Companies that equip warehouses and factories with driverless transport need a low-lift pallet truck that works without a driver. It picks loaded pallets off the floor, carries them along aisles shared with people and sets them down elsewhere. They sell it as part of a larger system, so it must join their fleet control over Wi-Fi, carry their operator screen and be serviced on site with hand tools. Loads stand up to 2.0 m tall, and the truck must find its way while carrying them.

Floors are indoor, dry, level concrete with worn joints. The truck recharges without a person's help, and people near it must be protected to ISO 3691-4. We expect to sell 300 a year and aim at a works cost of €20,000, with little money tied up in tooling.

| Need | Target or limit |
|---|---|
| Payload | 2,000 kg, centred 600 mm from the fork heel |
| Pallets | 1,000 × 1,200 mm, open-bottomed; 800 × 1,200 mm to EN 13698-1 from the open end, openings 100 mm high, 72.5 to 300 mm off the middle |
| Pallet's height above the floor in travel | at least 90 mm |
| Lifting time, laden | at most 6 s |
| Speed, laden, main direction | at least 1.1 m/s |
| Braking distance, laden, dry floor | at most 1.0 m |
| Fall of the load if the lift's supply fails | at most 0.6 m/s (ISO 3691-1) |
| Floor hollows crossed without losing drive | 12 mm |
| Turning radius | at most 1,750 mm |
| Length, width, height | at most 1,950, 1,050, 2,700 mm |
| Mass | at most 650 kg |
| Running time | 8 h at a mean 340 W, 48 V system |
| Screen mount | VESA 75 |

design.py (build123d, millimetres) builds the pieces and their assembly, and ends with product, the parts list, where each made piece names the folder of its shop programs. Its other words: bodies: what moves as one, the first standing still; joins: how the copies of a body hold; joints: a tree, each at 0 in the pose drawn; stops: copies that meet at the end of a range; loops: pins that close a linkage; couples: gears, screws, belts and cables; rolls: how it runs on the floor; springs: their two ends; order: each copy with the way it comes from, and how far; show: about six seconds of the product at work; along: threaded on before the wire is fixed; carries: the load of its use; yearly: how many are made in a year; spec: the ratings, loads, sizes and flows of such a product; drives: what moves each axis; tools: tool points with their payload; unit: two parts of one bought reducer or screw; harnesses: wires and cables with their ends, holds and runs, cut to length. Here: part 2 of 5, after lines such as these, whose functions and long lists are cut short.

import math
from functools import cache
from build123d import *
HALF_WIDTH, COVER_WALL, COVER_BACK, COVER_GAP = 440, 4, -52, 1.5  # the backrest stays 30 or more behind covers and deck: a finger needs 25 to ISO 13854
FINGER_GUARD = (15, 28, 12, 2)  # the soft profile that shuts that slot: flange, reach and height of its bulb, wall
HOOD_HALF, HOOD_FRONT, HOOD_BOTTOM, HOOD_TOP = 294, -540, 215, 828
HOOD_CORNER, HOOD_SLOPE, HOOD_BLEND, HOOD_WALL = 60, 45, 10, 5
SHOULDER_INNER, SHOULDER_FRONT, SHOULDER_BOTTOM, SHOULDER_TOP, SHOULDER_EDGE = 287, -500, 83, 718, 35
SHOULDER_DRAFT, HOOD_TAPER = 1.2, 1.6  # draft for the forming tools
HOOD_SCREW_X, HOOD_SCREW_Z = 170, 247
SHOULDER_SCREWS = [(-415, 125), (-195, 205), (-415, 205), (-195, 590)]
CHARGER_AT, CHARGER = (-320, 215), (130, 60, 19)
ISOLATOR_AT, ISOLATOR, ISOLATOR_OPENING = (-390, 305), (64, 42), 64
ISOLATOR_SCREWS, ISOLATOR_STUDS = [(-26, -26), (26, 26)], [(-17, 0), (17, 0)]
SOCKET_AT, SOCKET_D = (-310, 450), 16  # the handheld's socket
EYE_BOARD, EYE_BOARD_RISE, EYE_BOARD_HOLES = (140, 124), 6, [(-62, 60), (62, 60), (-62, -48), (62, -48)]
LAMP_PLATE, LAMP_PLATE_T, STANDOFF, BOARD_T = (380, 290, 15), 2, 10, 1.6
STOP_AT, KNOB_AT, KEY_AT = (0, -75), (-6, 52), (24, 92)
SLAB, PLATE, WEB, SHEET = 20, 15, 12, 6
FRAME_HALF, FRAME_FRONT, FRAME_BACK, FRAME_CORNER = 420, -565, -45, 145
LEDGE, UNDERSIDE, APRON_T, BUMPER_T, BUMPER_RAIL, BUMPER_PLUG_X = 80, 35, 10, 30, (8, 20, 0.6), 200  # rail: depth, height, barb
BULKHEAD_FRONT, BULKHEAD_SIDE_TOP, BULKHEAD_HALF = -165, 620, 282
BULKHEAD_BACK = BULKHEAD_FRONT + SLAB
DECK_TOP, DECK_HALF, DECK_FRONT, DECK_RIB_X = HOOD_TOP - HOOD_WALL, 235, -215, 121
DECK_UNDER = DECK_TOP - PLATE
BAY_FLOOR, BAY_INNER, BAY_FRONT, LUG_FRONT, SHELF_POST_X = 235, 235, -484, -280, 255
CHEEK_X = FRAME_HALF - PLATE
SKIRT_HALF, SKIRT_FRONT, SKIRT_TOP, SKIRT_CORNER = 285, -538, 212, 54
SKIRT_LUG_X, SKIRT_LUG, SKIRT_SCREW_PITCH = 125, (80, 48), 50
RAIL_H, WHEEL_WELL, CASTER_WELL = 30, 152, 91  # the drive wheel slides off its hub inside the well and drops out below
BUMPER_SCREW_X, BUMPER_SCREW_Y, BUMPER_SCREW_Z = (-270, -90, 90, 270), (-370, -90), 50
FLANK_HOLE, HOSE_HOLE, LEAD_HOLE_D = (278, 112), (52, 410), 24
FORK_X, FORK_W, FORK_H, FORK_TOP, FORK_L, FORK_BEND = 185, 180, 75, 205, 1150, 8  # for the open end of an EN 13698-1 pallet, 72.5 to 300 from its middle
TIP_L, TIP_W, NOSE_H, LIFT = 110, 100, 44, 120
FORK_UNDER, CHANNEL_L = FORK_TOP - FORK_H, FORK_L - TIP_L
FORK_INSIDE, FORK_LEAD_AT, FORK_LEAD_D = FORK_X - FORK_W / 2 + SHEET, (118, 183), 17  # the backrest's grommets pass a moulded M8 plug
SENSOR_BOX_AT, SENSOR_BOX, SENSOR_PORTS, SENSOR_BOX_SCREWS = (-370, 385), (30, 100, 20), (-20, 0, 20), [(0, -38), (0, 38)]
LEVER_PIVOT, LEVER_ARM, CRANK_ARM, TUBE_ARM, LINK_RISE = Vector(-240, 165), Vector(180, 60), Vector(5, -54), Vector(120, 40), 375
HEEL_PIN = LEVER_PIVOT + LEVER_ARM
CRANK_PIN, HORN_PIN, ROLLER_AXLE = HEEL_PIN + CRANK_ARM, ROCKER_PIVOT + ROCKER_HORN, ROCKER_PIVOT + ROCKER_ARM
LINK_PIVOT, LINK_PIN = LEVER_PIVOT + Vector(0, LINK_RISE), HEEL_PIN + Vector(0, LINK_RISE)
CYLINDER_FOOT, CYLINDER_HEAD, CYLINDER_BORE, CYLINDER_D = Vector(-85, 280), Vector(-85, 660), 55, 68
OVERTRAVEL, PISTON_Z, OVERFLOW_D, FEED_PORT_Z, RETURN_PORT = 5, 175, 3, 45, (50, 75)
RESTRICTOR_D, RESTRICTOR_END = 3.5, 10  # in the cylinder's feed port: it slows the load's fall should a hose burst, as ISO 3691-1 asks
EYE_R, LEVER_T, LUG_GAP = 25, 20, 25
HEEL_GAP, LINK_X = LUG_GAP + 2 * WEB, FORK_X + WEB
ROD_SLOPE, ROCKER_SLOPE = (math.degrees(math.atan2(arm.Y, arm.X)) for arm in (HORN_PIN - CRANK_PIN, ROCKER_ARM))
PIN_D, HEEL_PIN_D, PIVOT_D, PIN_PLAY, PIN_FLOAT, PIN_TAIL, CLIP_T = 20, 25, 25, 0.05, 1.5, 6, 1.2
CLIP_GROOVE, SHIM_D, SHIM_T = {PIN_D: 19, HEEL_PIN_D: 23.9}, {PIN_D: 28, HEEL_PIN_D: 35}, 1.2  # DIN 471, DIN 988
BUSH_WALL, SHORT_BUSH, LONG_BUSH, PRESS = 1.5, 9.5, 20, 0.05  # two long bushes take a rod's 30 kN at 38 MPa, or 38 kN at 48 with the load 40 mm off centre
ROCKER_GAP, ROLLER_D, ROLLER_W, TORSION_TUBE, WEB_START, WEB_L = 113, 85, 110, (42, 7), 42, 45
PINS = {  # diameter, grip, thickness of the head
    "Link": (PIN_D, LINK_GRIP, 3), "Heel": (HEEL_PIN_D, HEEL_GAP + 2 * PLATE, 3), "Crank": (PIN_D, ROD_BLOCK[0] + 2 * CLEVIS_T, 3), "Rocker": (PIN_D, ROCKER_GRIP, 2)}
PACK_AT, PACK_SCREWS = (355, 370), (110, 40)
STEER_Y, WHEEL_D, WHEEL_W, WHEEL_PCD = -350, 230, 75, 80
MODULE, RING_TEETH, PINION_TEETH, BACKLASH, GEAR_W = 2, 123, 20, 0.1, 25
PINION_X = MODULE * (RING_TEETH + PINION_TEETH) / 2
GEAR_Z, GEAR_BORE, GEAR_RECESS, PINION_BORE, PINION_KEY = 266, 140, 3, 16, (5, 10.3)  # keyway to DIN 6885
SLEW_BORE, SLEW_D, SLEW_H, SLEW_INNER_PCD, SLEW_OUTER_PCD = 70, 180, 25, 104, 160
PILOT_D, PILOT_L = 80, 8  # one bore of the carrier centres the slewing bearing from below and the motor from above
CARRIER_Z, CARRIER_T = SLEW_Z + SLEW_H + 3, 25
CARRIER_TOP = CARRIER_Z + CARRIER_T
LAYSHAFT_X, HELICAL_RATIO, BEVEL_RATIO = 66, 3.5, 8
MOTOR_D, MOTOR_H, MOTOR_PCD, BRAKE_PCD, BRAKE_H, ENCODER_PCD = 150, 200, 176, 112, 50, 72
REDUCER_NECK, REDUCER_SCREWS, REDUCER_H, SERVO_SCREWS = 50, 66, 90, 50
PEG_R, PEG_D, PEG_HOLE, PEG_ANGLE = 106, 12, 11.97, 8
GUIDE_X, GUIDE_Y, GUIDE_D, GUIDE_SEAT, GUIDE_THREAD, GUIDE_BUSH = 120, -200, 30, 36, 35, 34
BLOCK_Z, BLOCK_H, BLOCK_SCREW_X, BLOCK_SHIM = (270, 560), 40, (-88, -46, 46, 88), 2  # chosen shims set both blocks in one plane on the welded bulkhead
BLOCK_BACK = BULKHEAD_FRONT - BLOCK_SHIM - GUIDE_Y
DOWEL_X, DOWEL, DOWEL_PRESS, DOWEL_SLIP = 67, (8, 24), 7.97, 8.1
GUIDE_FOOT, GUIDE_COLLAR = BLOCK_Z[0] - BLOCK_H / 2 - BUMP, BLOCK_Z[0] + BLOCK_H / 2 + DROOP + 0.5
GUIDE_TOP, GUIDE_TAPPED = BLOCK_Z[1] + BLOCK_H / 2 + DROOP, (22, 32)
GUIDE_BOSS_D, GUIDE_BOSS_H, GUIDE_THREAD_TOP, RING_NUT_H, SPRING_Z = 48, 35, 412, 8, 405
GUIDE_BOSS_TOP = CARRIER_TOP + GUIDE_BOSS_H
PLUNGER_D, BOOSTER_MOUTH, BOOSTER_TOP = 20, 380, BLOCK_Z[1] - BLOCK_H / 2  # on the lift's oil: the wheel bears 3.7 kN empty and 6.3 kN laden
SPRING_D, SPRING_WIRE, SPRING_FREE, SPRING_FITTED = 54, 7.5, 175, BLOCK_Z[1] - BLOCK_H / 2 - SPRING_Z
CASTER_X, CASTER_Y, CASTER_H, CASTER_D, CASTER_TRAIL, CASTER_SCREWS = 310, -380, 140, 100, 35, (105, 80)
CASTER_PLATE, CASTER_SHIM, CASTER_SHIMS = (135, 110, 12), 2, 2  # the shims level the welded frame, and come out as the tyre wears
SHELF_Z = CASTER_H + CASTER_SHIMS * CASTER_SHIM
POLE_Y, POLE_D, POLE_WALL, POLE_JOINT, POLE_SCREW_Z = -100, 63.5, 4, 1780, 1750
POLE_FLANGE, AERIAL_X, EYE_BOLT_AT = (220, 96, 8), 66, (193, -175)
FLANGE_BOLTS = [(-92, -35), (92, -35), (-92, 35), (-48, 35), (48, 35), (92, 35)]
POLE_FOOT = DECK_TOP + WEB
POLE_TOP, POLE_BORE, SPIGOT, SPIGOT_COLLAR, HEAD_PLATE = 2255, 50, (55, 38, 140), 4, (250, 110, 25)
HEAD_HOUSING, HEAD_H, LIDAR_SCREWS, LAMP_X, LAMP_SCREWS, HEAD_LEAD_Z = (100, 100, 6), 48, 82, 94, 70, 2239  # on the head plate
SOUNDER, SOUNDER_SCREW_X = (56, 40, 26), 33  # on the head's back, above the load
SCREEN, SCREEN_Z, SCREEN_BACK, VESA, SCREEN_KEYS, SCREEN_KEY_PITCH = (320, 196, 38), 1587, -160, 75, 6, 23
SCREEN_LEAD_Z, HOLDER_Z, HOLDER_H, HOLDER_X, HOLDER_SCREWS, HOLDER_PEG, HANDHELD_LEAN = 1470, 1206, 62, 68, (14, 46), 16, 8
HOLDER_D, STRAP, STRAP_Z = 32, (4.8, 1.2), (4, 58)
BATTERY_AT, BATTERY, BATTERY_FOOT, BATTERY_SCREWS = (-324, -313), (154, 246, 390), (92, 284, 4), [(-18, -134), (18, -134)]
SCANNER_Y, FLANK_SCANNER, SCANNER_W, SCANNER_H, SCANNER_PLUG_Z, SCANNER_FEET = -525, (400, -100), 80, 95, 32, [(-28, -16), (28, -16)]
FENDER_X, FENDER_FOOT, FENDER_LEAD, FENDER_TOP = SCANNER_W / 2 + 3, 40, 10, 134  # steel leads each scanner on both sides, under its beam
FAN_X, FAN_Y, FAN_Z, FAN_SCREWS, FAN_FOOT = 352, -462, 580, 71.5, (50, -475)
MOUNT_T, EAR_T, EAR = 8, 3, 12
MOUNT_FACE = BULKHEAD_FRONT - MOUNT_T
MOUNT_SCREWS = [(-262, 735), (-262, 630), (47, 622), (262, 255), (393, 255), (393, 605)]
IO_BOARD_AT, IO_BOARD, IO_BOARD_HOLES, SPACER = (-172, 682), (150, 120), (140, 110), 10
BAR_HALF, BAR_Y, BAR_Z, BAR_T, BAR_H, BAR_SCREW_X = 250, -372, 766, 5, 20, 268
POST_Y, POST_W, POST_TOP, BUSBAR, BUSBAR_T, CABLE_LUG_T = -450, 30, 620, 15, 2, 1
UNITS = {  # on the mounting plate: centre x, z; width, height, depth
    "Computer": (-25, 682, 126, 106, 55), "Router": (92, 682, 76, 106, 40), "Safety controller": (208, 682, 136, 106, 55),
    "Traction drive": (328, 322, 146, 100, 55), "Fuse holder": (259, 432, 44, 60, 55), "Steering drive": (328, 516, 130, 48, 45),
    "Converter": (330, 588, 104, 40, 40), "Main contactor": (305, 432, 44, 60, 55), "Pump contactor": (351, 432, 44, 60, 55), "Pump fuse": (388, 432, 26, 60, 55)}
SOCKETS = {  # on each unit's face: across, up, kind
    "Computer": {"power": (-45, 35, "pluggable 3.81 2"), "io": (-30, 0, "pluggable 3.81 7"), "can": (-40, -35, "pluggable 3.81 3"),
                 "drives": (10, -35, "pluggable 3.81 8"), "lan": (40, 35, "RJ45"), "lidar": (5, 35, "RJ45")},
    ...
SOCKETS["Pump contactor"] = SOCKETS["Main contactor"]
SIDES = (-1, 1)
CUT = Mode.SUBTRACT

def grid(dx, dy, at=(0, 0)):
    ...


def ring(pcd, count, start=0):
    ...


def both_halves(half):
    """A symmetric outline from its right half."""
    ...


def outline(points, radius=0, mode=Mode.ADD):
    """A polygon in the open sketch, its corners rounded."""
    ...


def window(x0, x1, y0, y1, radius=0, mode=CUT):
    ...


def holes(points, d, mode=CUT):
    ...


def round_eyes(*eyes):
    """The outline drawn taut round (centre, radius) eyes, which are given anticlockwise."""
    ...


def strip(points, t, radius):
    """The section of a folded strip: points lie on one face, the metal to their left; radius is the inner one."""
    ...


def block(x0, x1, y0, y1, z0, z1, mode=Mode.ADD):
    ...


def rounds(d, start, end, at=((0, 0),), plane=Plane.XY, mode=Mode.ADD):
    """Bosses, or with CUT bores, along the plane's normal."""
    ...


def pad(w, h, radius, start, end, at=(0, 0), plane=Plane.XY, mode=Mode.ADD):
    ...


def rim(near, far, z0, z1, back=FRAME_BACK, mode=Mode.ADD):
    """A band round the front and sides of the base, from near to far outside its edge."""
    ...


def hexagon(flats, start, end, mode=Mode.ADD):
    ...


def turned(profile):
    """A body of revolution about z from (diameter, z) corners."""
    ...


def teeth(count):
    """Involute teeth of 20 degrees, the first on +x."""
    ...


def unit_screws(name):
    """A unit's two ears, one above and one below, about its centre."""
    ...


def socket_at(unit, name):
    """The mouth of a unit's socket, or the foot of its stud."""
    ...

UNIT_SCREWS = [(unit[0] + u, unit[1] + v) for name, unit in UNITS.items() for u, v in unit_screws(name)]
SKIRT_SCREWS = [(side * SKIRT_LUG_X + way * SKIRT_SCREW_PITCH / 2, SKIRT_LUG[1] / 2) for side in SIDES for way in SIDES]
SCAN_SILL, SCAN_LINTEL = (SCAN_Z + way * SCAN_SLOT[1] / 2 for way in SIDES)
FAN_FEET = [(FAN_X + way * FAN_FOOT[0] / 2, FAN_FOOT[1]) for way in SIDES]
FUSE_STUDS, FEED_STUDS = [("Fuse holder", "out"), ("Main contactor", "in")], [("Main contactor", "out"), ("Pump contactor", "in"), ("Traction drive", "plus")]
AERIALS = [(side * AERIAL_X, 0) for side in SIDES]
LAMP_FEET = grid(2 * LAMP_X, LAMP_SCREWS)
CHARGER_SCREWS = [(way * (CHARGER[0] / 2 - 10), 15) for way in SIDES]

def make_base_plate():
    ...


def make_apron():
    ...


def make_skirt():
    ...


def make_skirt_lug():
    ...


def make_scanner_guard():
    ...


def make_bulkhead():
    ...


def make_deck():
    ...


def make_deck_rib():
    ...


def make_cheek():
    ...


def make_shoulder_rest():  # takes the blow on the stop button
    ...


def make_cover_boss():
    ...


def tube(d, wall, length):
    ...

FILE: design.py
def make_guide_boss():  # welded on the carrier and bored with it
    return tube(GUIDE_BOSS_D, (GUIDE_BOSS_D - GUIDE_SEAT) / 2, GUIDE_BOSS_H)


def make_ring_gear():
    with BuildPart() as part:
        with BuildSketch():
            teeth(RING_TEETH)
            Circle(GEAR_BORE / 2, mode=CUT)
            holes(ring(SLEW_OUTER_PCD, 8), 9)
            holes([(0, -PEG_R)], PEG_HOLE)
        extrude(amount=GEAR_W)
        rounds(SLEW_D, GEAR_W - GEAR_RECESS, GEAR_W, mode=CUT)
        mouths = [e for e in part.edges().filter_by(GeomType.CIRCLE) if (round(2 * e.radius), round(e.arc_center.Z)) in ((GEAR_BORE, 0), (SLEW_D, GEAR_W)) and e.is_closed]
        chamfer(mouths, 0.5)
    return part.part


def make_pinion():
    with BuildPart() as part:
        with BuildSketch():
            teeth(PINION_TEETH)
            Circle(PINION_BORE / 2, mode=CUT)
        extrude(amount=GEAR_W + 2)
        chamfer([e for e in part.edges().group_by(Axis.Z)[-1] if e.is_closed], 0.5)
        block(0, PINION_KEY[1], -PINION_KEY[0] / 2, PINION_KEY[0] / 2, 0, GEAR_W + 2, CUT)
    return part.part


def guide_rod_profile():
    """From the foot up: lower journal, collar, the press seat in carrier and boss, M35 x 1.5, upper journal."""
    d, seat = GUIDE_D - 0.05, GUIDE_SEAT + 0.04
    corners = [(0, GUIDE_FOOT), (d - 2, GUIDE_FOOT), (d, GUIDE_FOOT + 1), (d, GUIDE_COLLAR), (44, GUIDE_COLLAR), (44, CARRIER_Z), (seat, CARRIER_Z),
               (seat, GUIDE_BOSS_TOP - 7), (GUIDE_THREAD, GUIDE_BOSS_TOP - 5), (GUIDE_THREAD, GUIDE_THREAD_TOP - 1.5), (GUIDE_THREAD - 3, GUIDE_THREAD_TOP),
               (d, GUIDE_THREAD_TOP), (d, GUIDE_TOP - 1), (d - 2, GUIDE_TOP), (0, GUIDE_TOP)]
    return [(dia, z - GUIDE_FOOT) for dia, z in corners]


def make_guide_rod():
    with BuildPart() as part:
        turned(guide_rod_profile())
        for face, depth in zip((Plane.XY, Plane.YX.offset(GUIDE_FOOT - GUIDE_TOP)), GUIDE_TAPPED):
            rounds(10, 0, depth, plane=face, mode=CUT)
            rounds(8.5, 0, depth + 6, plane=face, mode=CUT)
    return part.part


def make_guide_block():  # one bar for both rods, waisted for the ring gear
    with BuildPart() as part:
        with BuildSketch() as plan:
            outline(both_halves([(GUIDE_X - 40, -18), (GUIDE_X - 25, -25), (GUIDE_X + 25, -25), (GUIDE_X + 25, BLOCK_BACK)]))
            fillet([v for v in plan.vertices() if v.Y < 0], 15)
            holes([(side * GUIDE_X, 0) for side in SIDES], GUIDE_BUSH)
        extrude(amount=BLOCK_H / 2, both=True)
        chamfer([e for e in part.edges().group_by(Axis.Z)[-1] if e.is_closed], 0.5)
        rounds(11, -BLOCK_H / 2, BLOCK_H / 2, mode=CUT)
        for d, depth in ((10, 22), (8.5, 28)):
            rounds(d, -BLOCK_BACK, depth - BLOCK_BACK, [(x, 0) for x in BLOCK_SCREW_X], Plane.XZ, CUT)
        rounds(DOWEL_PRESS, -BLOCK_BACK, 25, [(side * DOWEL_X, 0) for side in SIDES], Plane.XZ, CUT)
    return part.part


def make_block_shim():  # hangs on a dowel, under two bolts
    with BuildPart() as part:
        with BuildSketch():
            RectangleRounded(70, 36, 3)
            holes([(x - DOWEL_X, 0) for x in BLOCK_SCREW_X[2:]], 11)
            Circle(DOWEL[0] / 2 + 0.25, mode=CUT)
        extrude(amount=BLOCK_SHIM)
    return part.part


def make_stop_washer():
    return tube(44, 16.5, SHEET)


def make_suspension_spring():
    return tube(SPRING_D, SPRING_WIRE, SPRING_FITTED)


# ---------------------------------------------------------------- pole
def make_pole_flange():
    with BuildPart() as part:
        with BuildSketch():
            RectangleRounded(*POLE_FLANGE)
            Circle(POLE_BORE / 2, mode=CUT)
            holes(FLANGE_BOLTS, 11)
            holes(AERIALS, 12)
        extrude(amount=WEB)
    return part.part


def cross_holes(d, z):
    for plane in (Plane.XZ, Plane.YZ):
        rounds(d, -POLE_D, POLE_D, [(0, z)], plane, CUT)


def make_lower_pole():
    with BuildPart() as part:
        add(tube(POLE_D, POLE_WALL, POLE_JOINT - POLE_FOOT))
        cross_holes(9, POLE_SCREW_Z - POLE_FOOT)
        rounds(20, 0, POLE_D, [(0, SCREEN_LEAD_Z - POLE_FOOT)], Plane.YZ, CUT)
        rounds(4, 0, POLE_D, [(0, HOLDER_Z + z - POLE_FOOT) for z in HOLDER_SCREWS], Plane.YZ, CUT)
    return part.part


def make_upper_pole():
    with BuildPart() as part:
        foot = POLE_JOINT + SPIGOT_COLLAR
        add(tube(POLE_D, POLE_WALL, POLE_TOP - foot))
        rounds(20, -POLE_D, 0, [(0, HEAD_LEAD_Z - foot)], Plane.XZ, CUT)  # the head's cables leave at the back
    return part.part


def make_pole_spigot():
    with BuildPart() as part:
        d, bore, length = SPIGOT
        under = POLE_JOINT - POLE_SCREW_Z + length / 2
        over = under + SPIGOT_COLLAR
        turned([(bore, 0), (d - 4, 0), (d, 2), (d, under), (POLE_D, under), (POLE_D, over), (d, over), (d, length - 2), (d - 4, length), (bore, length)])
        cross_holes(8, SPIGOT[2] / 2)
    return part.part


def make_head_plate():
    with BuildPart() as part:
        with BuildSketch():
            RectangleRounded(*HEAD_PLATE)
            window(-8, 8, 0, 84, 5, Mode.ADD)  # a tab for the cables' tie
            Circle(POLE_BORE / 2, mode=CUT)
            holes(grid(LIDAR_SCREWS, LIDAR_SCREWS) + LAMP_FEET, 4)
        extrude(amount=SHEET)
    return part.part


def make_head_housing():
    with BuildPart() as part:
        with BuildSketch():
            RectangleRounded(*HEAD_HOUSING)
            offset(amount=-POLE_WALL, mode=CUT)
        extrude(amount=HEAD_H)
        rounds(4, -HEAD_HOUSING[1], 0, [(side * SOUNDER_SCREW_X, HEAD_H / 2) for side in SIDES], Plane.XZ, CUT)
    return part.part


def make_screen_saddle():
    with BuildPart() as part:
        with BuildSketch():
            window(-27, 27, SCREEN_BACK + SHEET - POLE_Y, -20, mode=Mode.ADD)
            Circle(POLE_D / 2, mode=CUT)
        extrude(amount=SHEET)
    return part.part


def make_screen_plate():  # VESA 75
    with BuildPart() as part:
        with BuildSketch():
            RectangleRounded(VESA + 25, VESA + 25, 10)
            holes(grid(VESA, VESA), 4.5)
        extrude(amount=SHEET)
    return part.part


def make_handheld_holder():
    with BuildPart() as part:
        with BuildSketch():
            window(20, HOLDER_X, -9, 9, mode=Mode.ADD)
            holes([(HOLDER_X, 0)], HOLDER_D, Mode.ADD)
            Circle(POLE_D / 2, mode=CUT)
        extrude(amount=HOLDER_H)
        pad(14, 14, 4, -10, 10, (43, 30), Plane.XZ, CUT)
        pad(HOLDER_PEG, HOLDER_PEG, 3, HOLDER_H, HOLDER_H + 30, (HOLDER_X + 6, 0))  # a square peg keeps the handheld from turning
        chamfer(part.edges().group_by(Axis.Z)[-1], 2)
        rounds(4.5, 0, 100, [(0, z) for z in HOLDER_SCREWS], Plane.YZ, CUT)
        rounds(9, POLE_D / 2 + 6, 100, [(0, z) for z in HOLDER_SCREWS], Plane.YZ, CUT)
    return part.part


# ---------------------------------------------------------------- electrics
def make_mounting_plate():
    with BuildPart() as part:
        with BuildSketch():
            outline([(-275, 610), (250, 610), (250, 480), (237, 480), (237, 385), (250, 385), (250, 245), (CHEEK_X - 2, 245), (CHEEK_X - 2, 630), (280, 630), (280, 750), (-275, 750)], 6)
            holes(MOUNT_SCREWS, 6.6)
            holes(UNIT_SCREWS, 4)
            holes(grid(*IO_BOARD_HOLES, IO_BOARD_AT), 3)
        extrude(amount=MOUNT_T)
    return part.part


def make_cable_bar():
    with BuildPart() as part:
        with BuildSketch():
            half = [(BULKHEAD_HALF - 2, BULKHEAD_FRONT), (BAR_HALF, BULKHEAD_FRONT), (BAR_HALF, BAR_Y)]
            strip(both_halves(half), BAR_T, FORK_BEND)
        extrude(amount=BAR_H / 2, both=True)
        rounds(6.6, 0, BAR_T - BULKHEAD_FRONT, [(side * BAR_SCREW_X, 0) for side in SIDES], Plane.XZ, CUT)
    return part.part


def make_cable_post():
    with BuildPart() as part:
        with BuildSketch() as side:
            window(POST_Y + 10 - POST_W, POST_Y + 10, HOOD_SCREW_Z + RAIL_H / 2, POST_TOP, mode=Mode.ADD)
            fillet(side.vertices().group_by(Axis.Y)[-1], 8)
        extrude(amount=SHEET)
    return part.part


def busbar(studs):
    """A copper link from the first stud to each of the others."""
    spots = [(at.X, at.Z) for at in (socket_at(*stud) - socket_at(*studs[0]) for stud in studs)]
    with BuildPart() as part:
        with BuildSketch():
            for spot in spots[1:]:
                round_eyes((spots[0], BUSBAR / 2), (spot, BUSBAR / 2))
            holes(spots, 6.6)
        extrude(amount=BUSBAR_T)
    return part.part


def make_fuse_busbar():
    return busbar(FUSE_STUDS)


def make_feed_busbar():
    return busbar(FEED_STUDS)


def make_fan_bracket():
    with BuildPart() as part:
        height = FAN_Z - BAY_FLOOR - SHEET
        with BuildSketch(Plane.YZ):
            strip([(BAY_FRONT - FAN_Y, 0), (BAR_T, 0), (BAR_T, height + 44)], BAR_T, BAR_T)
        extrude(amount=44, both=True)
        rounds(74, -BAR_T, 0, [(0, height)], Plane.XZ, CUT)
        rounds(4, -BAR_T, 0, grid(FAN_SCREWS, FAN_SCREWS, (0, height)), Plane.XZ, CUT)
        rounds(4.5, 0, BAR_T, [(x - FAN_X, y - FAN_Y) for x, y in FAN_FEET], mode=CUT)
    return part.part


def make_eye_board():
    with BuildPart() as part:
        with BuildSketch():
            with Locations((0, EYE_BOARD_RISE)):
                Rectangle(*EYE_BOARD)
            holes(EYE_BOARD_HOLES, 3.2)
        extrude(amount=BOARD_T)
    return part.part


def make_interface_board():
    with BuildPart() as part:
        with BuildSketch():
            Rectangle(*IO_BOARD)
            holes(grid(*IO_BOARD_HOLES), 3.2)
        extrude(amount=BOARD_T)
    return part.part


# ---------------------------------------------------------------- standard parts
@cache
def cap_screw(d, length):  # ISO 4762
    head, key = {3: (5.5, 2.5), 4: (7, 3), 5: (8.5, 4), 6: (10, 5), 8: (13, 6), 10: (16, 8)}[d]
    tip = min(0.12 * d, 0.6)
    with BuildPart() as part:
        turned([(0, -length), (d - 2 * tip, -length), (d, tip - length), (d, 0), (head, 0), (head, 0.9 * d), (head - 0.18 * d, d), (0, d)])
        hexagon(key, 0.45 * d, d, CUT)
    return part.part


@cache
def cage_bolt():  # ISO 4017 M10 x 35
    with BuildPart() as part:
        turned([(0, -35), (8.8, -35), (10, -34.4), (10, 0), (0, 0)])
        hexagon(16, 0, 6.4)
    return part.part


@cache
def grease_nipple():  # DIN 3405 A, M6
    with BuildPart() as part:
        turned([(0, -6), (4.8, -6), (6, -5.4), (6, 0), (0, 0)])
        hexagon(7, 0, 3)
        with Locations((0, 0, 3)):
            CounterSinkHole(1, 2.5, counter_sink_angle=120)
    return part.part


@cache
def button_screw(d, length):  # ISO 7380-2, with a collar
    collar, rim, head, high, key = {6: (13.6, 1.2, 10, 3.3, 4), 8: (17.8, 1.5, 13.2, 4.4, 5)}[d]
    with BuildPart() as part:
        turned([(0, -length), (d - 1.2, -length), (d, 0.6 - length), (d, 0), (collar, 0), (collar, rim), (head, rim), (0.85 * head, 0.75 * high), (d, high), (0, high)])
        hexagon(key, rim, high, CUT)
    return part.part


@cache
def countersunk_screw():  # ISO 10642 M6 x 16
    with BuildPart() as part:
        turned([(0, -16), (4.8, -16), (6, -15.4), (6, -3.72), (13.44, 0), (0, 0)])
        hexagon(4, -2.5, 0, CUT)
    return part.part


@cache
def set_screw():  # ISO 4026
    with BuildPart() as part:
        turned([(0, -8), (3.8, -8), (5, -7.4), (5, 0), (0, 0)])
        hexagon(2.5, -2.6, 0, CUT)
    return part.part


@cache
def washer(bore, d, t):
    return tube(d, (d - bore) / 2, t)


def shim(size=PIN_D):
    return washer(size + 0.1, SHIM_D[size], SHIM_T)


@cache
def terminal_nut():  # its moulded cap covers the stud
    with BuildPart() as part:
        hexagon(11, 0, 13)
        rounds(6, 0, 11.8, mode=CUT)
    return part.part


@cache
def thin_nut(d, flats, t):
    with BuildPart() as part:
        hexagon(flats, 0, t)
        Hole(d / 2)
    return part.part


@cache
def ring_nut():  # KM7
    with BuildPart() as part:
        with BuildSketch():
            Circle(26)
            Circle(GUIDE_THREAD / 2, mode=CUT)
            with PolarLocations(26, 4):
                Rectangle(4, 5, mode=CUT)
        extrude(amount=RING_NUT_H)
    return part.part


@cache
def circlip(size=PIN_D):  # DIN 471
    with BuildPart() as part:
        with BuildSketch():
            Circle(size / 2 + 2.3)
            Circle(CLIP_GROOVE[size] / 2, mode=CUT)
            window(0, size, -1, 1)
        extrude(amount=CLIP_T)
    return part.part


@cache
def flanged_bush(seat, size=PIN_D, play=0.02):  # ISO 3547
    bore, d, flange = size + play, size + 2 * BUSH_WALL, size + 10
    with BuildPart() as part:
        turned([(bore, BUSH_WALL), (flange, BUSH_WALL), (flange, 0), (d + PRESS, 0), (d + PRESS, 0.6 - seat), (d - 0.8, -seat), (bore, -seat)])
    return part.part


@cache
def dowel(d, length):  # ISO 8734
    with BuildPart() as part:
        turned([(0, 0), (d - 2, 0), (d, 1), (d, length - 1), (d - 2, length), (0, length)])
    return part.part


@cache
def clinch_nut():
    with BuildPart() as part:
        turned([(6, -0.9), (8.75, -0.9), (8.75, 0), (11, 0), (11, 4), (6, 4)])
    return part.part


@cache
def board_spacer():
    with BuildPart() as part:
        hexagon(5.5, 0, SPACER)
        rounds(3, -6, 0)
        rounds(3, SPACER - 7, SPACER, mode=CUT)
    return part.part


@cache
def lifting_eye():  # DIN 580
    with BuildPart() as part:
        turned([(0, -20), (12, -20), (12, 0), (30, 0), (30, 6), (20, 11), (0, 11)])
        with Locations((0, 0, 28)):
            Torus(21, 6, rotation=(90, 0, 0))
    return part.part


@cache
def grommet(bore, d, length):
    with BuildPart() as part:
        turned([(bore, -length), (d, -length), (d, 0), (d + 5, 0), (d + 5, 2), (bore, 2)])
    return part.part


def guard_section(flanged):
    """A hollow bulb behind an edge: a P with its flange under the edge, or a D with its back on it."""
    flange, reach, height, wall = FINGER_GUARD
    window(-flange if flanged else 0, reach / 2, -wall if flanged else -height, 0, mode=Mode.ADD)
    with Locations((reach / 2, -height / 2)):
        SlotOverall(reach, height)
        SlotOverall(reach - 2 * wall, height - 2 * wall, mode=CUT)


def finger_guard(corners, radius):
    """The P profile inside a cover's rear edge, along (x, z) corners from left to right."""
    with BuildPart() as part:
        with BuildLine(Plane.XZ) as path:
            FilletPolyline(*corners, radius=radius)
        with BuildSketch(Plane(path.wire() @ 0, (0, 1, 0), path.wire() % 0)):
            guard_section(True)
        sweep(path=path.wire())
    return part.part


def deck_guard():
    with BuildPart() as part:
        with BuildSketch(Plane.YZ):
            guard_section(False)
        extrude(amount=DECK_HALF, both=True)
    return part.part


def hood_guard():  # the right one
    flank = HOOD_HALF - HOOD_WALL + (COVER_BACK - FINGER_GUARD[0] - HOOD_FRONT - HOOD_CORNER) * math.tan(math.radians(HOOD_TAPER))
    slope = HOOD_SLOPE - HOOD_WALL * (2 - math.sqrt(2))
    return finger_guard([(DECK_HALF + 2, DECK_TOP), (flank - slope, DECK_TOP), (flank, DECK_TOP - slope), (flank, SHOULDER_TOP + COVER_GAP)], 20)


def shoulder_guard():  # the right one
    top = lambda x: (x, SHOULDER_TOP - COVER_WALL - (x - SHOULDER_INNER) * math.tan(math.radians(SHOULDER_DRAFT)))
    flank = HALF_WIDTH - COVER_WALL
    return finger_guard([top(SHOULDER_INNER), top(flank), (flank, LEDGE + SCANNER_H + 5)], SHOULDER_EDGE - COVER_WALL)


@cache
def tie_mount():
    with BuildPart() as part:
        pad(20, 20, 2, 0, 2)
        block(-4, 4, -4, 4, 2, 6)
        block(-4, 4, -2.5, 2.5, 2, 4.5, CUT)
    return part.part


# ---------------------------------------------------------------- bought units
HELICAL_Z, INPUT_PITCH_D = (238, 250), 2 * LAYSHAFT_X / (1 + HELICAL_RATIO)


def traction_gearbox():  # origin on the floor under the steering axis
    axle, lay = [(0, WHEEL_D / 2)], [(LAYSHAFT_X, 0)]
    with BuildPart() as part:
        rounds(SLEW_D, WHEEL_D + 4, GEAR_Z)
        rounds(GEAR_BORE - 0.1, GEAR_Z, GEAR_Z + 15)
        rounds(114, WHEEL_D + 3, GEAR_Z - 10, lay)  # round the helical wheel
        rounds(50, WHEEL_D / 2, WHEEL_D + 3, lay)  # round the layshaft
        pad(46, 84, 14, 150, WHEEL_D + 3, (LAYSHAFT_X + 4, 0))
        rounds(150, 42, 100, axle, Plane.YZ)  # round the crown wheel
        rounds(110, 100, 116, axle, Plane.YZ)
        rounds(70, 18, 42, axle, Plane.YZ)
        rounds(13, 100, 106, [(y, WHEEL_D / 2 + z) for y, z in ring(130, 6)], Plane.YZ)
        rounds(40.1, 18, 95, axle, Plane.YZ, CUT)
        rounds(132, 46, 58.2, axle, Plane.YZ, CUT)
        rounds(16.1, 160, HELICAL_Z[0], lay, mode=CUT)
        rounds(105, *HELICAL_Z, lay, mode=CUT)
        rounds(32, *HELICAL_Z, mode=CUT)
        rounds(25.1, HELICAL_Z[1], GEAR_Z + 15, mode=CUT)
        rounds(8, GEAR_Z - 14, GEAR_Z, ring(SLEW_OUTER_PCD, 8), mode=CUT)
    return part.part


def traction_input():  # helical pinion and the motor's keyed socket
    low, high = HELICAL_Z[0] + 0.2 - GEAR_Z, HELICAL_Z[1] - 0.2 - GEAR_Z
    with BuildPart() as part:
        turned([(0, low), (INPUT_PITCH_D - 0.1, low), (INPUT_PITCH_D - 0.1, high), (25, high), (25, 15.2), (34, 15.2), (34, 44), (0, 44)])
        rounds(19, 20, 44, mode=CUT)
        block(0, 12, -3, 3, 20, 44, CUT)
    return part.part


def traction_layshaft():  # helical wheel above, bevel pinion below
    with BuildPart() as part:
        rounds(INPUT_PITCH_D * HELICAL_RATIO - 0.1, HELICAL_Z[0] + 0.2, HELICAL_Z[1] - 0.2)
        rounds(16, 161, HELICAL_Z[0] + 0.2)
    return part.part


def wheel_hub():  # with its shaft and crown wheel
    with BuildPart() as part:
        turned([(0, -12), (45, -12), (45, 0), (102, 0), (102, 17.8), (40, 17.8), (40, 46.2), (128, 46.2), (128, 57.8), (40, 57.8), (40, 94.8), (0, 94.8)])
        rounds(10, 0, 18, ring(WHEEL_PCD, 5), mode=CUT)
    return part.part


def wheel_rim():
    with BuildPart() as part:
        half = WHEEL_W / 2
        turned([(45.1, -14), (150, -14), (164, -half), (184, -half), (184, half), (164, half), (156, 0), (45.1, 0)])
        rounds(11, -14, 0, ring(WHEEL_PCD, 5), mode=CUT)
    return part.part


@cache
def tyre(bore, d, width):
    with BuildPart() as part:
        Cylinder(d / 2, width)
        fillet(part.edges().filter_by(GeomType.CIRCLE), 5)
        Hole(bore / 2)
    return part.part


@cache
def load_roller():
    with BuildPart() as part:
        add(tyre(41, ROLLER_D, ROLLER_W))
        rounds(46.985, ROLLER_W / 2 - 14, ROLLER_W, mode=CUT)
        rounds(46.985, -ROLLER_W, 14 - ROLLER_W / 2, mode=CUT)
    return part.part


def slewing_outer():
    with BuildPart() as part:
        turned([(128.1, 0), (SLEW_D - 0.1, 0), (SLEW_D - 0.1, SLEW_H), (128.1, SLEW_H), (128.1, 19), (138.1, 14), (128.1, 9)])
        with Locations(*[(x, y, SLEW_H) for x, y in ring(SLEW_OUTER_PCD, 8)]):
            CounterBoreHole(4.5, 7.2, 9)
    return part.part


def slewing_inner():
    top, pilot = SLEW_H + 3, PILOT_D - 0.04
    with BuildPart() as part:
        turned([(SLEW_BORE, 3), (128, 3), (128, 9), (138, 14), (128, 19), (128, top), (pilot, top), (pilot, top + PILOT_L - 1),
                (pilot - 2, top + PILOT_L), (SLEW_BORE, top + PILOT_L)])
        rounds(8, 3, top, ring(SLEW_INNER_PCD, 8), mode=CUT)
    return part.part


MOTOR_STUDS = (160, 130, 100)


def traction_motor():
    with BuildPart() as part:
        turned([(0, -PILOT_L), (PILOT_D - 0.04, -PILOT_L), (PILOT_D - 0.04, 0), (MOTOR_D, 0), (MOTOR_D, 30), (MOTOR_D - 6, 30), (MOTOR_D - 6, MOTOR_H - 30),
                (MOTOR_D, MOTOR_H - 30), (MOTOR_D, MOTOR_H), (0, MOTOR_H)])
        with BuildSketch(), PolarLocations(MOTOR_PCD / 2 - 10, 6):
            SlotCenterToCenter(20, 22)
        extrude(amount=12)
        rounds(9, 0, 12, ring(MOTOR_PCD, 6), mode=CUT)
        block(-18, 18, -90, -60, 82, 178)  # terminal board
        rounds(6, 90, 102, [(0, z) for z in MOTOR_STUDS], Plane.XZ)
        block(-80, -60, -14, 14, 170, 196)  # encoder socket
        rounds(25.1, -PILOT_L, MOTOR_H, mode=CUT)
        rounds(81, 40, 160, mode=CUT)
        rounds(6, MOTOR_H - 14, MOTOR_H, ring(BRAKE_PCD, 3), mode=CUT)
    return part.part


def traction_rotor():
    end = MOTOR_H + BRAKE_H + 20
    with BuildPart() as part:
        turned([(0, -54), (19, -54), (19, -30), (25, -30), (25, 40.2), (80, 40.2), (80, 159.8), (25, 159.8), (25, MOTOR_H), (19, MOTOR_H), (19, MOTOR_H + 22),
                (12, MOTOR_H + 22), (12, end), (0, end)])
        block(0, 7.5, -2, 2, end - 16, end)
        block(0, 12, -3, 3, -53, -32)
        block(0, 12, -3, 3, MOTOR_H, MOTOR_H + 20)
    return part.part


def brake_body():
    with BuildPart() as part:
        turned([(98, 0), (128, 0), (128, BRAKE_H - 3), (122, BRAKE_H), (40, BRAKE_H), (40, 10.4), (98, 10.4)])
        rounds(6.6, 0, BRAKE_H, ring(BRAKE_PCD, 3), mode=CUT)
        rounds(4, BRAKE_H - 10, BRAKE_H, ring(ENCODER_PCD, 2, 90), mode=CUT)
    return part.part


def brake_disc():
    with BuildPart() as part:
        turned([(19, 0.2), (96, 0.2), (96, 10.2), (36, 10.2), (36, 20), (19, 20)])
        block(0, 12, -3, 3, 0, 20, CUT)
    return part.part


def speed_encoder():
    with BuildPart() as part:
        turned([(24.1, 0), (58, 0), (58, 34), (54, 36), (0, 36), (0, 24), (24.1, 24), (24.1, 16), (32.1, 16), (32.1, 8), (24.1, 8)])
        with BuildSketch(), PolarLocations(ENCODER_PCD / 2 - 5, 2, 90):
            SlotCenterToCenter(10, 14)
        extrude(amount=3)
        block(-32, -22, -9, 9, 12, 30)  # socket
        rounds(4.5, 0, 3, ring(ENCODER_PCD, 2, 90), mode=CUT)
    return part.part


def encoder_hub():
    with BuildPart() as part:
        turned([(12, 1), (24, 1), (24, 8.1), (32, 8.1), (32, 15.9), (24, 15.9), (24, 22), (12, 22)])
        block(0, 7.5, -2, 2, 0, 22, CUT)
    return part.part

def steering_gearbox():
    with BuildPart() as part:
        turned([(0, -45), (REDUCER_NECK - 0.05, -45), (REDUCER_NECK - 0.05, 0), (78, 0), (78, REDUCER_H), (0, REDUCER_H)])
        pad(80, 80, 7, 0, 8)
        rounds(6.6, 0, 8, grid(REDUCER_SCREWS, REDUCER_SCREWS), mode=CUT)
        rounds(25.1, -45, REDUCER_H, mode=CUT)
        rounds(56, 15, 55, mode=CUT)
        rounds(50, REDUCER_H - 4, REDUCER_H, mode=CUT)
        rounds(4, REDUCER_H - 10, REDUCER_H, grid(SERVO_SCREWS, SERVO_SCREWS), mode=CUT)
    return part.part


def steering_output():  # planet carrier and shaft with its key
    end, collar = GEAR_Z - 0.5 - CARRIER_TOP, GEAR_Z + GEAR_W + 1 - CARRIER_TOP
    with BuildPart() as part:
        turned([(0, end), (PINION_BORE - 0.02, end), (PINION_BORE - 0.02, collar), (25, collar), (25, 15.2), (55, 15.2), (55, 45), (0, 45)])
        block(0, PINION_KEY[1] - 0.3, -PINION_KEY[0] / 2, PINION_KEY[0] / 2, end + 2, collar - 2)
        rounds(6, end, end + 16, mode=CUT)
    return part.part


def steering_sun():
    with BuildPart() as part:
        turned([(0, 45.2), (36, 45.2), (36, 54.8), (25, 54.8), (25, 84), (14, 84), (14, 59), (0, 59)])
    return part.part


def steering_servo():
    with BuildPart() as part:
        pad(60, 60, 3, 0, 125)
        for corner in grid(60, 60):
            pad(19, 19, 4, 4, 125, corner, mode=CUT)
        rounds(4.5, 0, 4, grid(SERVO_SCREWS, SERVO_SCREWS), mode=CUT)
        rounds(49.95, -3, 0)
        rounds(14.1, -3, 100, mode=CUT)
        rounds(33, 20, 85, mode=CUT)
    return part.part


def servo_rotor():
    with BuildPart() as part:
        turned([(0, -30), (14, -30), (14, 20.2), (32, 20.2), (32, 84.8), (14, 84.8), (14, 99), (0, 99)])
    return part.part


@cache
def caster_plate():  # origin on the floor under the swivel
    with BuildPart() as part:
        pad(*CASTER_PLATE, CASTER_H - 7, CASTER_H)
        rounds(84, CASTER_H - 20, CASTER_H - 7)
        rounds(60.1, CASTER_H - 20, CASTER_H - 8, mode=CUT)
        rounds(70.1, CASTER_H - 14, CASTER_H - 8, mode=CUT)
        rounds(11, CASTER_H - 7, CASTER_H, grid(*CASTER_SCREWS), mode=CUT)
    return part.part


@cache
def caster_fork():
    axle, top = (CASTER_TRAIL, CASTER_D / 2), CASTER_H - 20.05
    with BuildPart() as part:
        with BuildSketch(Plane.YZ):
            round_eyes((axle, 16), ((0, top), 38))
            window(-50, 50, top, top + 50)
        extrude(amount=32, both=True)
        block(-25.5, 25.5, -60, 60, 0, top - 8, CUT)
        turned([(0, top - 8), (82, top - 8), (82, top), (60, top), (60, top + 6.1), (70, top + 6.1), (70, top + 12), (0, top + 12)])
        rounds(20, -36, 36, [axle], Plane.YZ)
    return part.part


def cylinder_eye(neck):
    rounds(44, -11.5, 11.5, plane=Plane.YZ)
    block(-11.5, 11.5, -15, 15, min(neck, 0), max(neck, 0))
    rounds(PIN_D + 0.02, -12, 12, plane=Plane.YZ, mode=CUT)


def cylinder_barrel():
    with BuildPart() as part:
        floor, overflow, gland, (mouth, outlet) = PISTON_Z - LIFT, PISTON_Z + OVERFLOW_D, 200 + OVERTRAVEL, RETURN_PORT
        pipe = [(CYLINDER_D / 2 + 6, 0)]
        turned([(0, 30), (CYLINDER_D, 30), (CYLINDER_D, 228), (32.1, 228), (32.1, gland), (CYLINDER_BORE, gland), (CYLINDER_BORE, floor), (0, floor)])
        cylinder_eye(31)
        rounds(22, 25, 42, [(0, FEED_PORT_Z)], Plane.YZ)  # port G1/4
        rounds(6, RESTRICTOR_END, 42, [(0, FEED_PORT_Z)], Plane.YZ, CUT)
        rounds(RESTRICTOR_D, 0, RESTRICTOR_END, [(0, FEED_PORT_Z)], Plane.YZ, CUT)
        rounds(8, 41, 60, mode=CUT)
        rounds(22, 30, mouth, [(0, gland), (0, overflow), (0, outlet)], Plane.YZ)  # the rod side's vent and the overflow, piped down to a second port G1/4
        rounds(10, outlet, gland, pipe)
        rounds(OVERFLOW_D, 0, pipe[0][0], [(0, overflow)], Plane.YZ, CUT)
        rounds(OVERFLOW_D, CYLINDER_BORE / 2 - OVERFLOW_D, pipe[0][0], [(0, gland)], Plane.YZ, CUT)  # half in the gland's face, so the piston never shuts it
        rounds(7, outlet - 4, gland + 4, pipe, mode=CUT)
        rounds(6, pipe[0][0], mouth, [(0, outlet)], Plane.YZ, CUT)
    return part.part


def cylinder_rod():
    piston = PISTON_Z - (CYLINDER_HEAD - CYLINDER_FOOT).length
    with BuildPart() as part:
        turned([(0, piston), (CYLINDER_BORE - 0.1, piston), (CYLINDER_BORE - 0.1, piston + 25), (32, piston + 25), (32, -28), (0, -28)])
        cylinder_eye(-29)
    return part.part


def booster_barrel():  # origin at its mouth
    length, (x, z) = BOOSTER_TOP - BOOSTER_MOUTH, (HOSE_HOLE[0], HOSE_HOLE[1] - BOOSTER_MOUTH)
    with BuildPart() as part:
        rounds(36, 0, length)
        rounds(20, 0, x + 12, [(0, z)], Plane.YZ)  # elbow G1/4
        rounds(16, -16, 0, [(x, z)], Plane.XZ)
        rounds(PLUNGER_D + 0.1, 0, 22, mode=CUT)
        rounds(PLUNGER_D + 4, 22, length - 28, mode=CUT)
        rounds(6, 0, x + 4, [(0, z)], Plane.YZ, CUT)
        rounds(5, -16, 0, [(x, z)], Plane.XZ, CUT)
        rounds(10, length - 20, length, mode=CUT)
    return part.part


def booster_plunger():  # origin on the carrier
    top = BOOSTER_TOP - CARRIER_TOP - 43
    with BuildPart() as part:
        turned([(0, -16), (10, -16), (10, 0), (PLUNGER_D, 0), (PLUNGER_D, top), (0, top)])
        hexagon(22, 0, 10)
    return part.part


def power_pack():  # motor above, valve block, tank below
    with BuildPart() as part:
        block(-64, 64, 0, 12, -30, 30)
        block(-45, 45, 6, 92, -30, 30)
        rounds(84, 30, 190, [(0, 49)])
        rounds(60, 190, 200, [(0, 49)])
        pad(88, 84, 18, -190, -30, (0, 49))
        block(-52, -20, 22, 52, 40, 110)  # terminal box
        rounds(22, 45, 72, [(62, 0)], Plane.YZ)  # lowering valve
        rounds(9, -12, 0, grid(*PACK_SCREWS), Plane.XZ, CUT)
    return part.part


def battery():
    w, d, h = BATTERY
    with BuildPart() as part:
        pad(w, d, 6, 0, h)
        pad(*BATTERY_FOOT[:2], 4, 0, BATTERY_FOOT[2])
        rounds(6.6, 0, BATTERY_FOOT[2], BATTERY_SCREWS, mode=CUT)
        pad(80, 110, 8, h - 30, h, mode=CUT)  # sunk handle
        block(-8, 8, -60, 60, h - 8, h)
    return part.part


def isolator():  # origin on the inside of the cheek; its knob is flush with the shoulder
    (w, depth), reach = ISOLATOR, HALF_WIDTH - CHEEK_X
    with BuildPart() as part:
        pad(w, w, 6, -depth, 0)
        rounds(39, 0, PLATE + 3)
        pad(12, 36, 4, PLATE, reach)
        rounds(14, -depth - 3, -depth, ISOLATOR_STUDS)
        rounds(6, -depth - 15, -depth, ISOLATOR_STUDS)
        block(-1.5, 1.5, -20, 20, -depth - 20, -depth)  # barrier
        rounds(6, -14, 0, ISOLATOR_SCREWS, mode=CUT)
    return part.part


def charging_contacts():
    with BuildPart() as part:
        pad(*CHARGER[:2], 6, 0, CHARGER[2])
        for way in SIDES:
            pad(86, 16, 2, CHARGER[2], CHARGER[2] + 1, (0, way * 15))
        with Locations(*[(u, v, CHARGER[2]) for u, v in CHARGER_SCREWS]):
            CounterBoreHole(3.3, 5.5, 9)
    return part.part


def rail_section(mode=Mode.ADD):
    (depth, height, barb), z = BUMPER_RAIL, BUMPER_SCREW_Z - UNDERSIDE
    rim(0, depth, z - height / 2, z + height / 2, mode=mode)
    rim(depth / 2, depth, z - height / 2 - barb, z + height / 2 + barb, mode=mode)


def bumper_rail():
    with BuildPart() as part:
        rail_section()
        with Locations(*[Pos(0, 0, -UNDERSIDE) * place for place in BUMPER_SCREWS]):
            CounterSinkHole(3.3, 6.72, BUMPER_RAIL[0], 90)
    return part.part


def bumper():  # a sealed hollow profile, clipped over the rail and its screws
    with BuildPart() as part:
        rim(-APRON_T, BUMPER_T, 0, LEDGE - UNDERSIDE)
        fillet([e for e in part.edges().filter_by(Plane.XY) if e.center().Y < FRAME_BACK - 1], 7)
        pad(2 * HALF_WIDTH, -2 * FRAME_FRONT, FRAME_CORNER, 0, LEDGE, mode=CUT)
        rail_section(CUT)
        rim(BUMPER_RAIL[0] + 2, BUMPER_T - 3, 5, LEDGE - UNDERSIDE - 5, FRAME_BACK - 5, CUT)  # switching chamber
    return part.part


@cache
def safety_scanner():
    sill = SCAN_SILL - LEDGE
    with BuildPart() as part:
        pad(SCANNER_W, SCANNER_W, 10, 0, sill)
        turned([(0, sill), (60, sill), (68, SCANNER_H - 8), (68, SCANNER_H - 2), (64, SCANNER_H), (0, SCANNER_H)])
        rounds(5, 0, 12, SCANNER_FEET, mode=CUT)
    return part.part


def sensor_box():  # three M8 ports on its face, the M12 outlet on top
    w, h, d = SENSOR_BOX
    with BuildPart() as part:
        pad(w, h, 4, 0, d - 2)
        rounds(11, d - 2, d, [(0, v) for v in SENSOR_PORTS])
        rounds(4.5, 0, d, SENSOR_BOX_SCREWS, mode=CUT)
    return part.part


def sounder():
    w, h, d = SOUNDER
    with BuildPart() as part:
        pad(w, h, 6, 0, d)
        pad(2 * SOUNDER_SCREW_X + EAR, EAR, 4, 0, EAR_T)
        rounds(h - 8, d - 8, d, mode=CUT)  # its mouth
        rounds(12, d - 8, d - 1)
        rounds(4.5, 0, EAR_T, [(side * SOUNDER_SCREW_X, 0) for side in SIDES], mode=CUT)
    return part.part


def navigation_lidar():
    with BuildPart() as part:
        pad(*HEAD_HOUSING, 0, SHEET)
        turned([(0, 6), (96, 6), (96, 26), (88, 28), (88, 56), (96, 58), (96, 64), (88, 68), (0, 68)])
        block(-26, 26, 30, HEAD_HOUSING[1] / 2, SHEET, 26)  # sockets
        rounds(4.5, 0, SHEET, grid(LIDAR_SCREWS, LIDAR_SCREWS), mode=CUT)
    return part.part


@cache
def arc_lamp():  # its lens looks outward and down
    with BuildPart() as part:
        with BuildSketch(Plane.XZ):
            outline([(-24, 0), (32, 0), (56, 30), (44, 46), (-24, 46)], 4)
        extrude(amount=28, both=True)
        pad(18, LAMP_SCREWS + 14, 4, 0, 4)
        rounds(4.5, 0, 4, [(0, way * LAMP_SCREWS / 2) for way in SIDES], mode=CUT)
    return part.part


@cache
def barrel_sensor(d, length, reach):  # its face is at the origin, its lock nut at reach
    with BuildPart() as part:
        turned([(0, 0), (d - 1.5, 0), (d, 1), (d, length - 4), (d - 4, length - 4), (d - 4, length), (0, length)])
        hexagon(d + 5.5, reach, reach + 4)
    return part.part


@cache
def fan():
    with BuildPart() as part:
        with BuildSketch():
            RectangleRounded(80, 80, 4)
            Circle(38, mode=CUT)
            Circle(16)
            with PolarLocations(27, 7):
                Rectangle(25, 2, rotation=12)
            holes(grid(FAN_SCREWS, FAN_SCREWS), 4.5)
        extrude(amount=25)
    return part.part


@cache
def control_unit(name):  # a cased unit with its ears, studs and sockets
    w, h, d = UNITS[name][2:]
    with BuildPart() as part:
        pad(w, h, 3, 0, d)
        pad(w - 8, h + 2 * EAR, 2, 0, EAR_T)
        rounds(4.5, 0, EAR_T, unit_screws(name), mode=CUT)
        for u, v, kind in SOCKETS[name].values():
            if kind.startswith("ring"):
                rounds(14, d, d + 3, [(u, v)])
                rounds(6, d, d + 15, [(u, v)])
            elif kind.startswith(("SMA", "M12")):
                rounds(7 if kind == "SMA" else 12, d, d + 3, [(u, v)])
            else:
                pad(5 + 3.8 * int(kind.split()[-1]) if kind.startswith("plug") else 16, 12, 1, d, d + 3, (u, v))
        if name.endswith("contactor"):  # barrier between the studs
            block(-1.5, 1.5, -h / 2, 0, d, d + 20)
        for z in range(12, d - 8, 8) if w > 100 else ():  # cooling ribs
            for side in SIDES:
                pad(6, h - 12, 1, z, z + 4, (side * w / 2, 0), mode=CUT)
    return part.part


def switch_barrel():
    rounds(22, -18, 0)
    block(-9, 9, -6, 6, -40, -18)


@cache
def stop_button():
    with BuildPart() as part:
        turned([(0, 0), (22, 0), (22, 16), (32, 16), (32, 27), (52, 27), (52, 44), (0, 44)])
        fillet(part.edges().sort_by(Axis.Z)[-1], 11)
        switch_barrel()
    return part.part


@cache
def stop_collar():
    with BuildPart() as part:
        turned([(22.3, 0), (76, 0), (76, 3), (50, 6), (46, 16), (22.3, 16)])
    return part.part


@cache
def turn_switch(grip_w, grip_h):  # a selector's wing, or a key
    with BuildPart() as part:
        turned([(0, 0), (30, 0), (30, 8), (26, 12), (0, 12)])
        pad(grip_w, grip_h, 5, -4, 4, (0, 8 + grip_h / 2), Plane.XZ)
        switch_barrel()
    return part.part


def push_button():
    with BuildPart() as part:
        turned([(0, 0), (29, 0), (29, 4), (25, 7), (20, 7), (20, 9), (0, 9)])
        switch_barrel()
    return part.part


def handheld_socket():
    with BuildPart() as part:
        hexagon(20, 0, 3)
        rounds(SOCKET_D, -14, 0)
    return part.part


@cache
def aerial():
    with BuildPart() as part:
        turned([(0, -12), (12, -12), (12, 0), (20, 0), (20, 8), (13, 12), (12, 50), (9, 54), (7, 158), (4, 160), (0, 160)])
    return part.part


def touchscreen():
    w, h, d = SCREEN
    with BuildPart() as part:
        pad(w, h, 10, 0, d)
        chamfer(part.edges().group_by(Axis.Z)[0], 6)
        pad(w - 10, h - 10, 6, d - 2, d, mode=CUT)
        rounds(4, 0, 9, grid(VESA, VESA), mode=CUT)
    return part.part


def screen_glass():
    with BuildPart() as part:
        pad(SCREEN[0] - 10.2, SCREEN[1] - 10.2, 6, 0, 2)
        pad(268, 148, 1, 1.6, 2, mode=CUT)
        rounds(8, 1.4, 2, [((k - (SCREEN_KEYS - 1) / 2) * SCREEN_KEY_PITCH, -83) for k in range(SCREEN_KEYS)], mode=CUT)
    return part.part


def handheld():  # origin at the mouth of the socket that takes the holder's peg
    with BuildPart() as grip:
        with BuildSketch(Plane.XZ):
            outline([(34, 10), (15, -143), (40, -147), (74, 10)])
        extrude(amount=17, both=True)
        fillet(grip.edges().sort_by(SortBy.LENGTH)[-4:], 11)
    with BuildPart() as part:
        with BuildSketch(Plane.XZ):
            outline([(-19, 0), (30, 0), (79, -10), (99, 94), (-1, 112)], 12)
        extrude(amount=26, both=True)
        fillet(part.edges().filter_by(Plane.XZ), 8)
        add(grip.part)
        with BuildSketch(Plane.XZ.offset(26)), Locations(Pos(41, 48) * Rot(0, 0, -HANDHELD_LEAN)):
            RectangleRounded(70, 64, 8)
        extrude(amount=-2, mode=CUT)
        pad(HOLDER_PEG + 0.7, HOLDER_PEG + 0.7, 3, 0, 32, mode=CUT)
    return part.part


def handheld_button():
    with BuildPart() as part:
        turned([(0, 0), (14, 0), (14, 4), (22, 4), (22, 12), (0, 12)])
        fillet(part.edges().sort_by(Axis.Z)[-1], 4)
    return part.part


@cache
def holder_strap():  # drawn taut round pole and holder
    with BuildPart() as part:
        with BuildSketch(mode=Mode.PRIVATE) as inside:
            round_eyes(((0, 0), POLE_D / 2), ((HOLDER_X, 0), HOLDER_D / 2))
        with BuildSketch():
            round_eyes(((0, 0), POLE_D / 2 + STRAP[1]), ((HOLDER_X, 0), HOLDER_D / 2 + STRAP[1]))
            window(-3, 3, 0, POLE_D / 2 + 6, mode=Mode.ADD)  # its lock
            add(inside.sketch, mode=CUT)
        extrude(amount=STRAP[0] / 2, both=True)
    return part.part


def cord_boot():
    with BuildPart() as part:
        turned([(0, 0), (22, 0), (20, 22), (10, 62), (0, 62)])
    return part.part


# ---------------------------------------------------------------- places: each names the way that the piece's z points
def up(x, y, z):
    return Location((x, y, z))


def down(x, y, z):
    return Location((x, y, z), (0, 180, 0))


def fore(x, y, z):
    return Location((x, y, z), (90, 0, 0))


def aft(x, y, z):
    return Location((x, y, z), (-90, 0, 0))


def aside(x, at=(0, 0), way=1):
    """z to the right (or left); to the right, the piece's x and y lie along y and z."""
    return Plane((x, *tuple(at)[:2]), (0, way, 0), (way, 0, 0)).location


def flipped(side, x, y, z, t):
    """A level plate, turned over for the left side."""
    return up(x, y, z) if side > 0 else down(-x, y, z + t)


def on_rod(x, along):
    """z toward the fork's tip, so far along a push rod from its crank pin."""
    return up(x, CRANK_PIN.X, CRANK_PIN.Y) * Rot(ROD_SLOPE, 0, 0) * aft(0, along, 0)


def on_plate(name):
    return fore(UNITS[name][0], MOUNT_FACE, UNITS[name][1])


def astride(centres, gap, t):
    """Where plates start that stand in pairs about each centre."""
    return [x + start for x in centres for start in (-gap / 2 - t, gap / 2)]


FORKS, LINKS, CASTERS = ([side * x for side in SIDES] for x in (FORK_X, LINK_X, CASTER_X))
LUG_X, RIB_X = (LUG_GAP + PLATE) / 2, (HEEL_GAP + PLATE) / 2
HEAD_Z, MOTOR_TOP, SERVO_Z, BAY_TOP, FACE_BACK = POLE_TOP + SHEET, CARRIER_TOP + MOTOR_H, CARRIER_TOP + REDUCER_H, BAY_FLOOR + SHEET, HOOD_FRONT + HOOD_WALL
BUMPER_SCREWS = ([fore(x, FRAME_FRONT - BUMPER_RAIL[0], BUMPER_SCREW_Z) for x in BUMPER_SCREW_X]
                 + [aside(side * (HALF_WIDTH + BUMPER_RAIL[0]), (y, BUMPER_SCREW_Z), side) for side in SIDES for y in BUMPER_SCREW_Y])
ISOLATOR_POSTS = [Vector(CHEEK_X - ISOLATOR[1] - 3, ISOLATOR_AT[0] + y, ISOLATOR_AT[1] + z) for y, z in ISOLATOR_STUDS]
ON_PINION = up(PINION_X, STEER_Y, 0) * Rot(0, 0, 180 / PINION_TEETH)
ON_SENSOR_BOX, ON_SOUNDER = fore(SENSOR_BOX_AT[0], -SLAB, SENSOR_BOX_AT[1]), aft(0, POLE_Y + HEAD_HOUSING[1] / 2, HEAD_Z + HEAD_H / 2)
ON_HANDHELD = up(HOLDER_X + 6, POLE_Y, HOLDER_Z + HOLDER_H)
ON_BOOT = ON_HANDHELD * Pos(27.5, 0, -145) * Rot(0, 180 + math.degrees(math.atan2(4, 25)), 0)


def pinned(name, centres, at, outward=1):
    """Pins with their heads to the outer side, or to the inner."""
    return [aside(x + way * PINS[name][1] / 2, at, -way) for x in centres for way in [outward * math.copysign(1, x)]]


def pin_tails(name, beyond=0.0):
    return [place * Pos(0, 0, PINS[name][1] + beyond) for place in PIN_PLACES[name]]


def bushed(centres, eyes, t):
    return [aside(x + way * t / 2, eye, way) for way in SIDES for x in centres for eye in eyes]


PIN_PLACES = {
    "Link": [place for centres, at in ((FORKS, LEVER_PIVOT), (LINKS, LINK_PIVOT), ([0], CYLINDER_FOOT), (LINKS, LINK_PIN), ([0], CYLINDER_HEAD)) for place in pinned("Link", centres, at)],
    "Heel": pinned("Heel", FORKS, HEEL_PIN), "Crank": pinned("Crank", FORKS, CRANK_PIN),
    "Rocker": pinned("Rocker", FORKS, HORN_PIN, -1) + pinned("Rocker", FORKS, ROLLER_AXLE, -1)}  # their thin heads pass the conduit
CLIP_AT = PIN_FLOAT + 0.05
SWITCHES = [(side, at) for side in SIDES for at in (STOP_AT, KNOB_AT, KEY_AT)]
ABOVE, BELOW, FRONT, BACK, LEFT, RIGHT = [0, 0, 1], [0, 0, -1], [0, -1, 0], [0, 1, 0], [-1, 0, 0], [1, 0, 0]
TIE_MOUNTS = {  # host, place, the way it faces, the way of its cable
    "heel1": ("Backrest-1", (30, -SLAB, 160), FRONT, LEFT), "heel2": ("Backrest-1", (-30, -SLAB, 160), FRONT, LEFT),
    "heel3": ("Backrest-1", (-120, -SLAB, 370), FRONT, ABOVE), "rib": ("Heel rib-1", (-FORK_X - RIB_X, HEEL_PIN.X - EYE_R, 450), FRONT, LEFT),
    "bay": ("Bulkhead-1", (-295, BULKHEAD_BACK, 390), BACK, BELOW),
    "trunk": ("Backrest-1", (SENSOR_BOX_AT[0], -SLAB, 555), FRONT, ABOVE), "wall": ("Bulkhead-1", (-295, BULKHEAD_BACK, 470), BACK, BELOW),
    "deck": ("Deck-1", (0, -200, DECK_UNDER), BELOW, FRONT),
    "motor_fork": ("Steering servo-1", (PINION_X, STEER_Y - 30, 465), FRONT, LEFT),
    **{f"fork{k}": (f"Fork-{k}", (side * (FORK_INSIDE + 20), CHANNEL_L - 12, FORK_TOP - SHEET), BELOW, BACK) for k, side in enumerate(SIDES, 1)},
    "gate": ("Bulkhead-1", (228, BULKHEAD_FRONT, 365), FRONT, ABOVE), "charger": ("Caster shelf-1", (-310, -320, SHELF_Z + PLATE), ABOVE, RIGHT),
    **{f"shelf{k}": (f"Caster shelf-{k}", (side * 215, -350, SHELF_Z + PLATE), ABOVE, FRONT) for k, side in enumerate(SIDES, 1)},
    **{f"nose{k}": ("Base plate-1", (side * 150, -490, LEDGE), ABOVE, RIGHT) for k, side in enumerate(SIDES, 1)}}

if __name__ == "__main__":
    made = cache(lambda maker: maker())
    assembly = Compound(children=[
        up(0, 0, LEDGE - SLAB) * make_base_plate(),  # Base plate-1
        up(0, 0, UNDERSIDE) * make_apron(),  # Apron-1
        up(0, 0, LEDGE) * make_skirt(),  # Skirt-1
        *[aft(side * SKIRT_LUG_X, SKIRT_FRONT + SHEET, LEDGE + SKIRT_LUG[1] / 2) * made(make_skirt_lug) for side in SIDES],  # Skirt lug
        *[fore(x, SKIRT_FRONT, LEDGE + z) * button_screw(6, 16) for x, z in SKIRT_SCREWS],  # Skirt screw
        *[aside(x + WEB, (FRAME_FRONT, 0), -1) * made(make_scanner_guard) for x in astride([0], 2 * FENDER_X, WEB)],  # Scanner guard
        *[up(side * HALF_WIDTH, FLANK_SCANNER[1] + FENDER_X + WEB / 2, 0) * Rot(0, 0, 90 - 90 * side) * fore(0, WEB / 2, 0) * made(make_scanner_guard) for side in SIDES],  # Scanner guard
        fore(0, BULKHEAD_BACK, 0) * make_bulkhead(),  # Bulkhead-1
        up(0, 0, DECK_UNDER) * make_deck(),  # Deck-1
        *[aside(side * DECK_RIB_X - WEB / 2, (BULKHEAD_BACK, DECK_UNDER)) * made(make_deck_rib) for side in SIDES],  # Deck rib
        *[aside(x) * made(make_cheek) for x in astride([0], 2 * CHEEK_X, PLATE)],  # Cheek
        *[aside(x) * made(make_shoulder_rest) for x in astride([0], 2 * BULKHEAD_HALF, PLATE)],  # Shoulder rest
        *[aside(side * FRAME_HALF, at, side) * made(make_cover_boss) for side in SIDES for at in SHOULDER_SCREWS],  # Cover boss
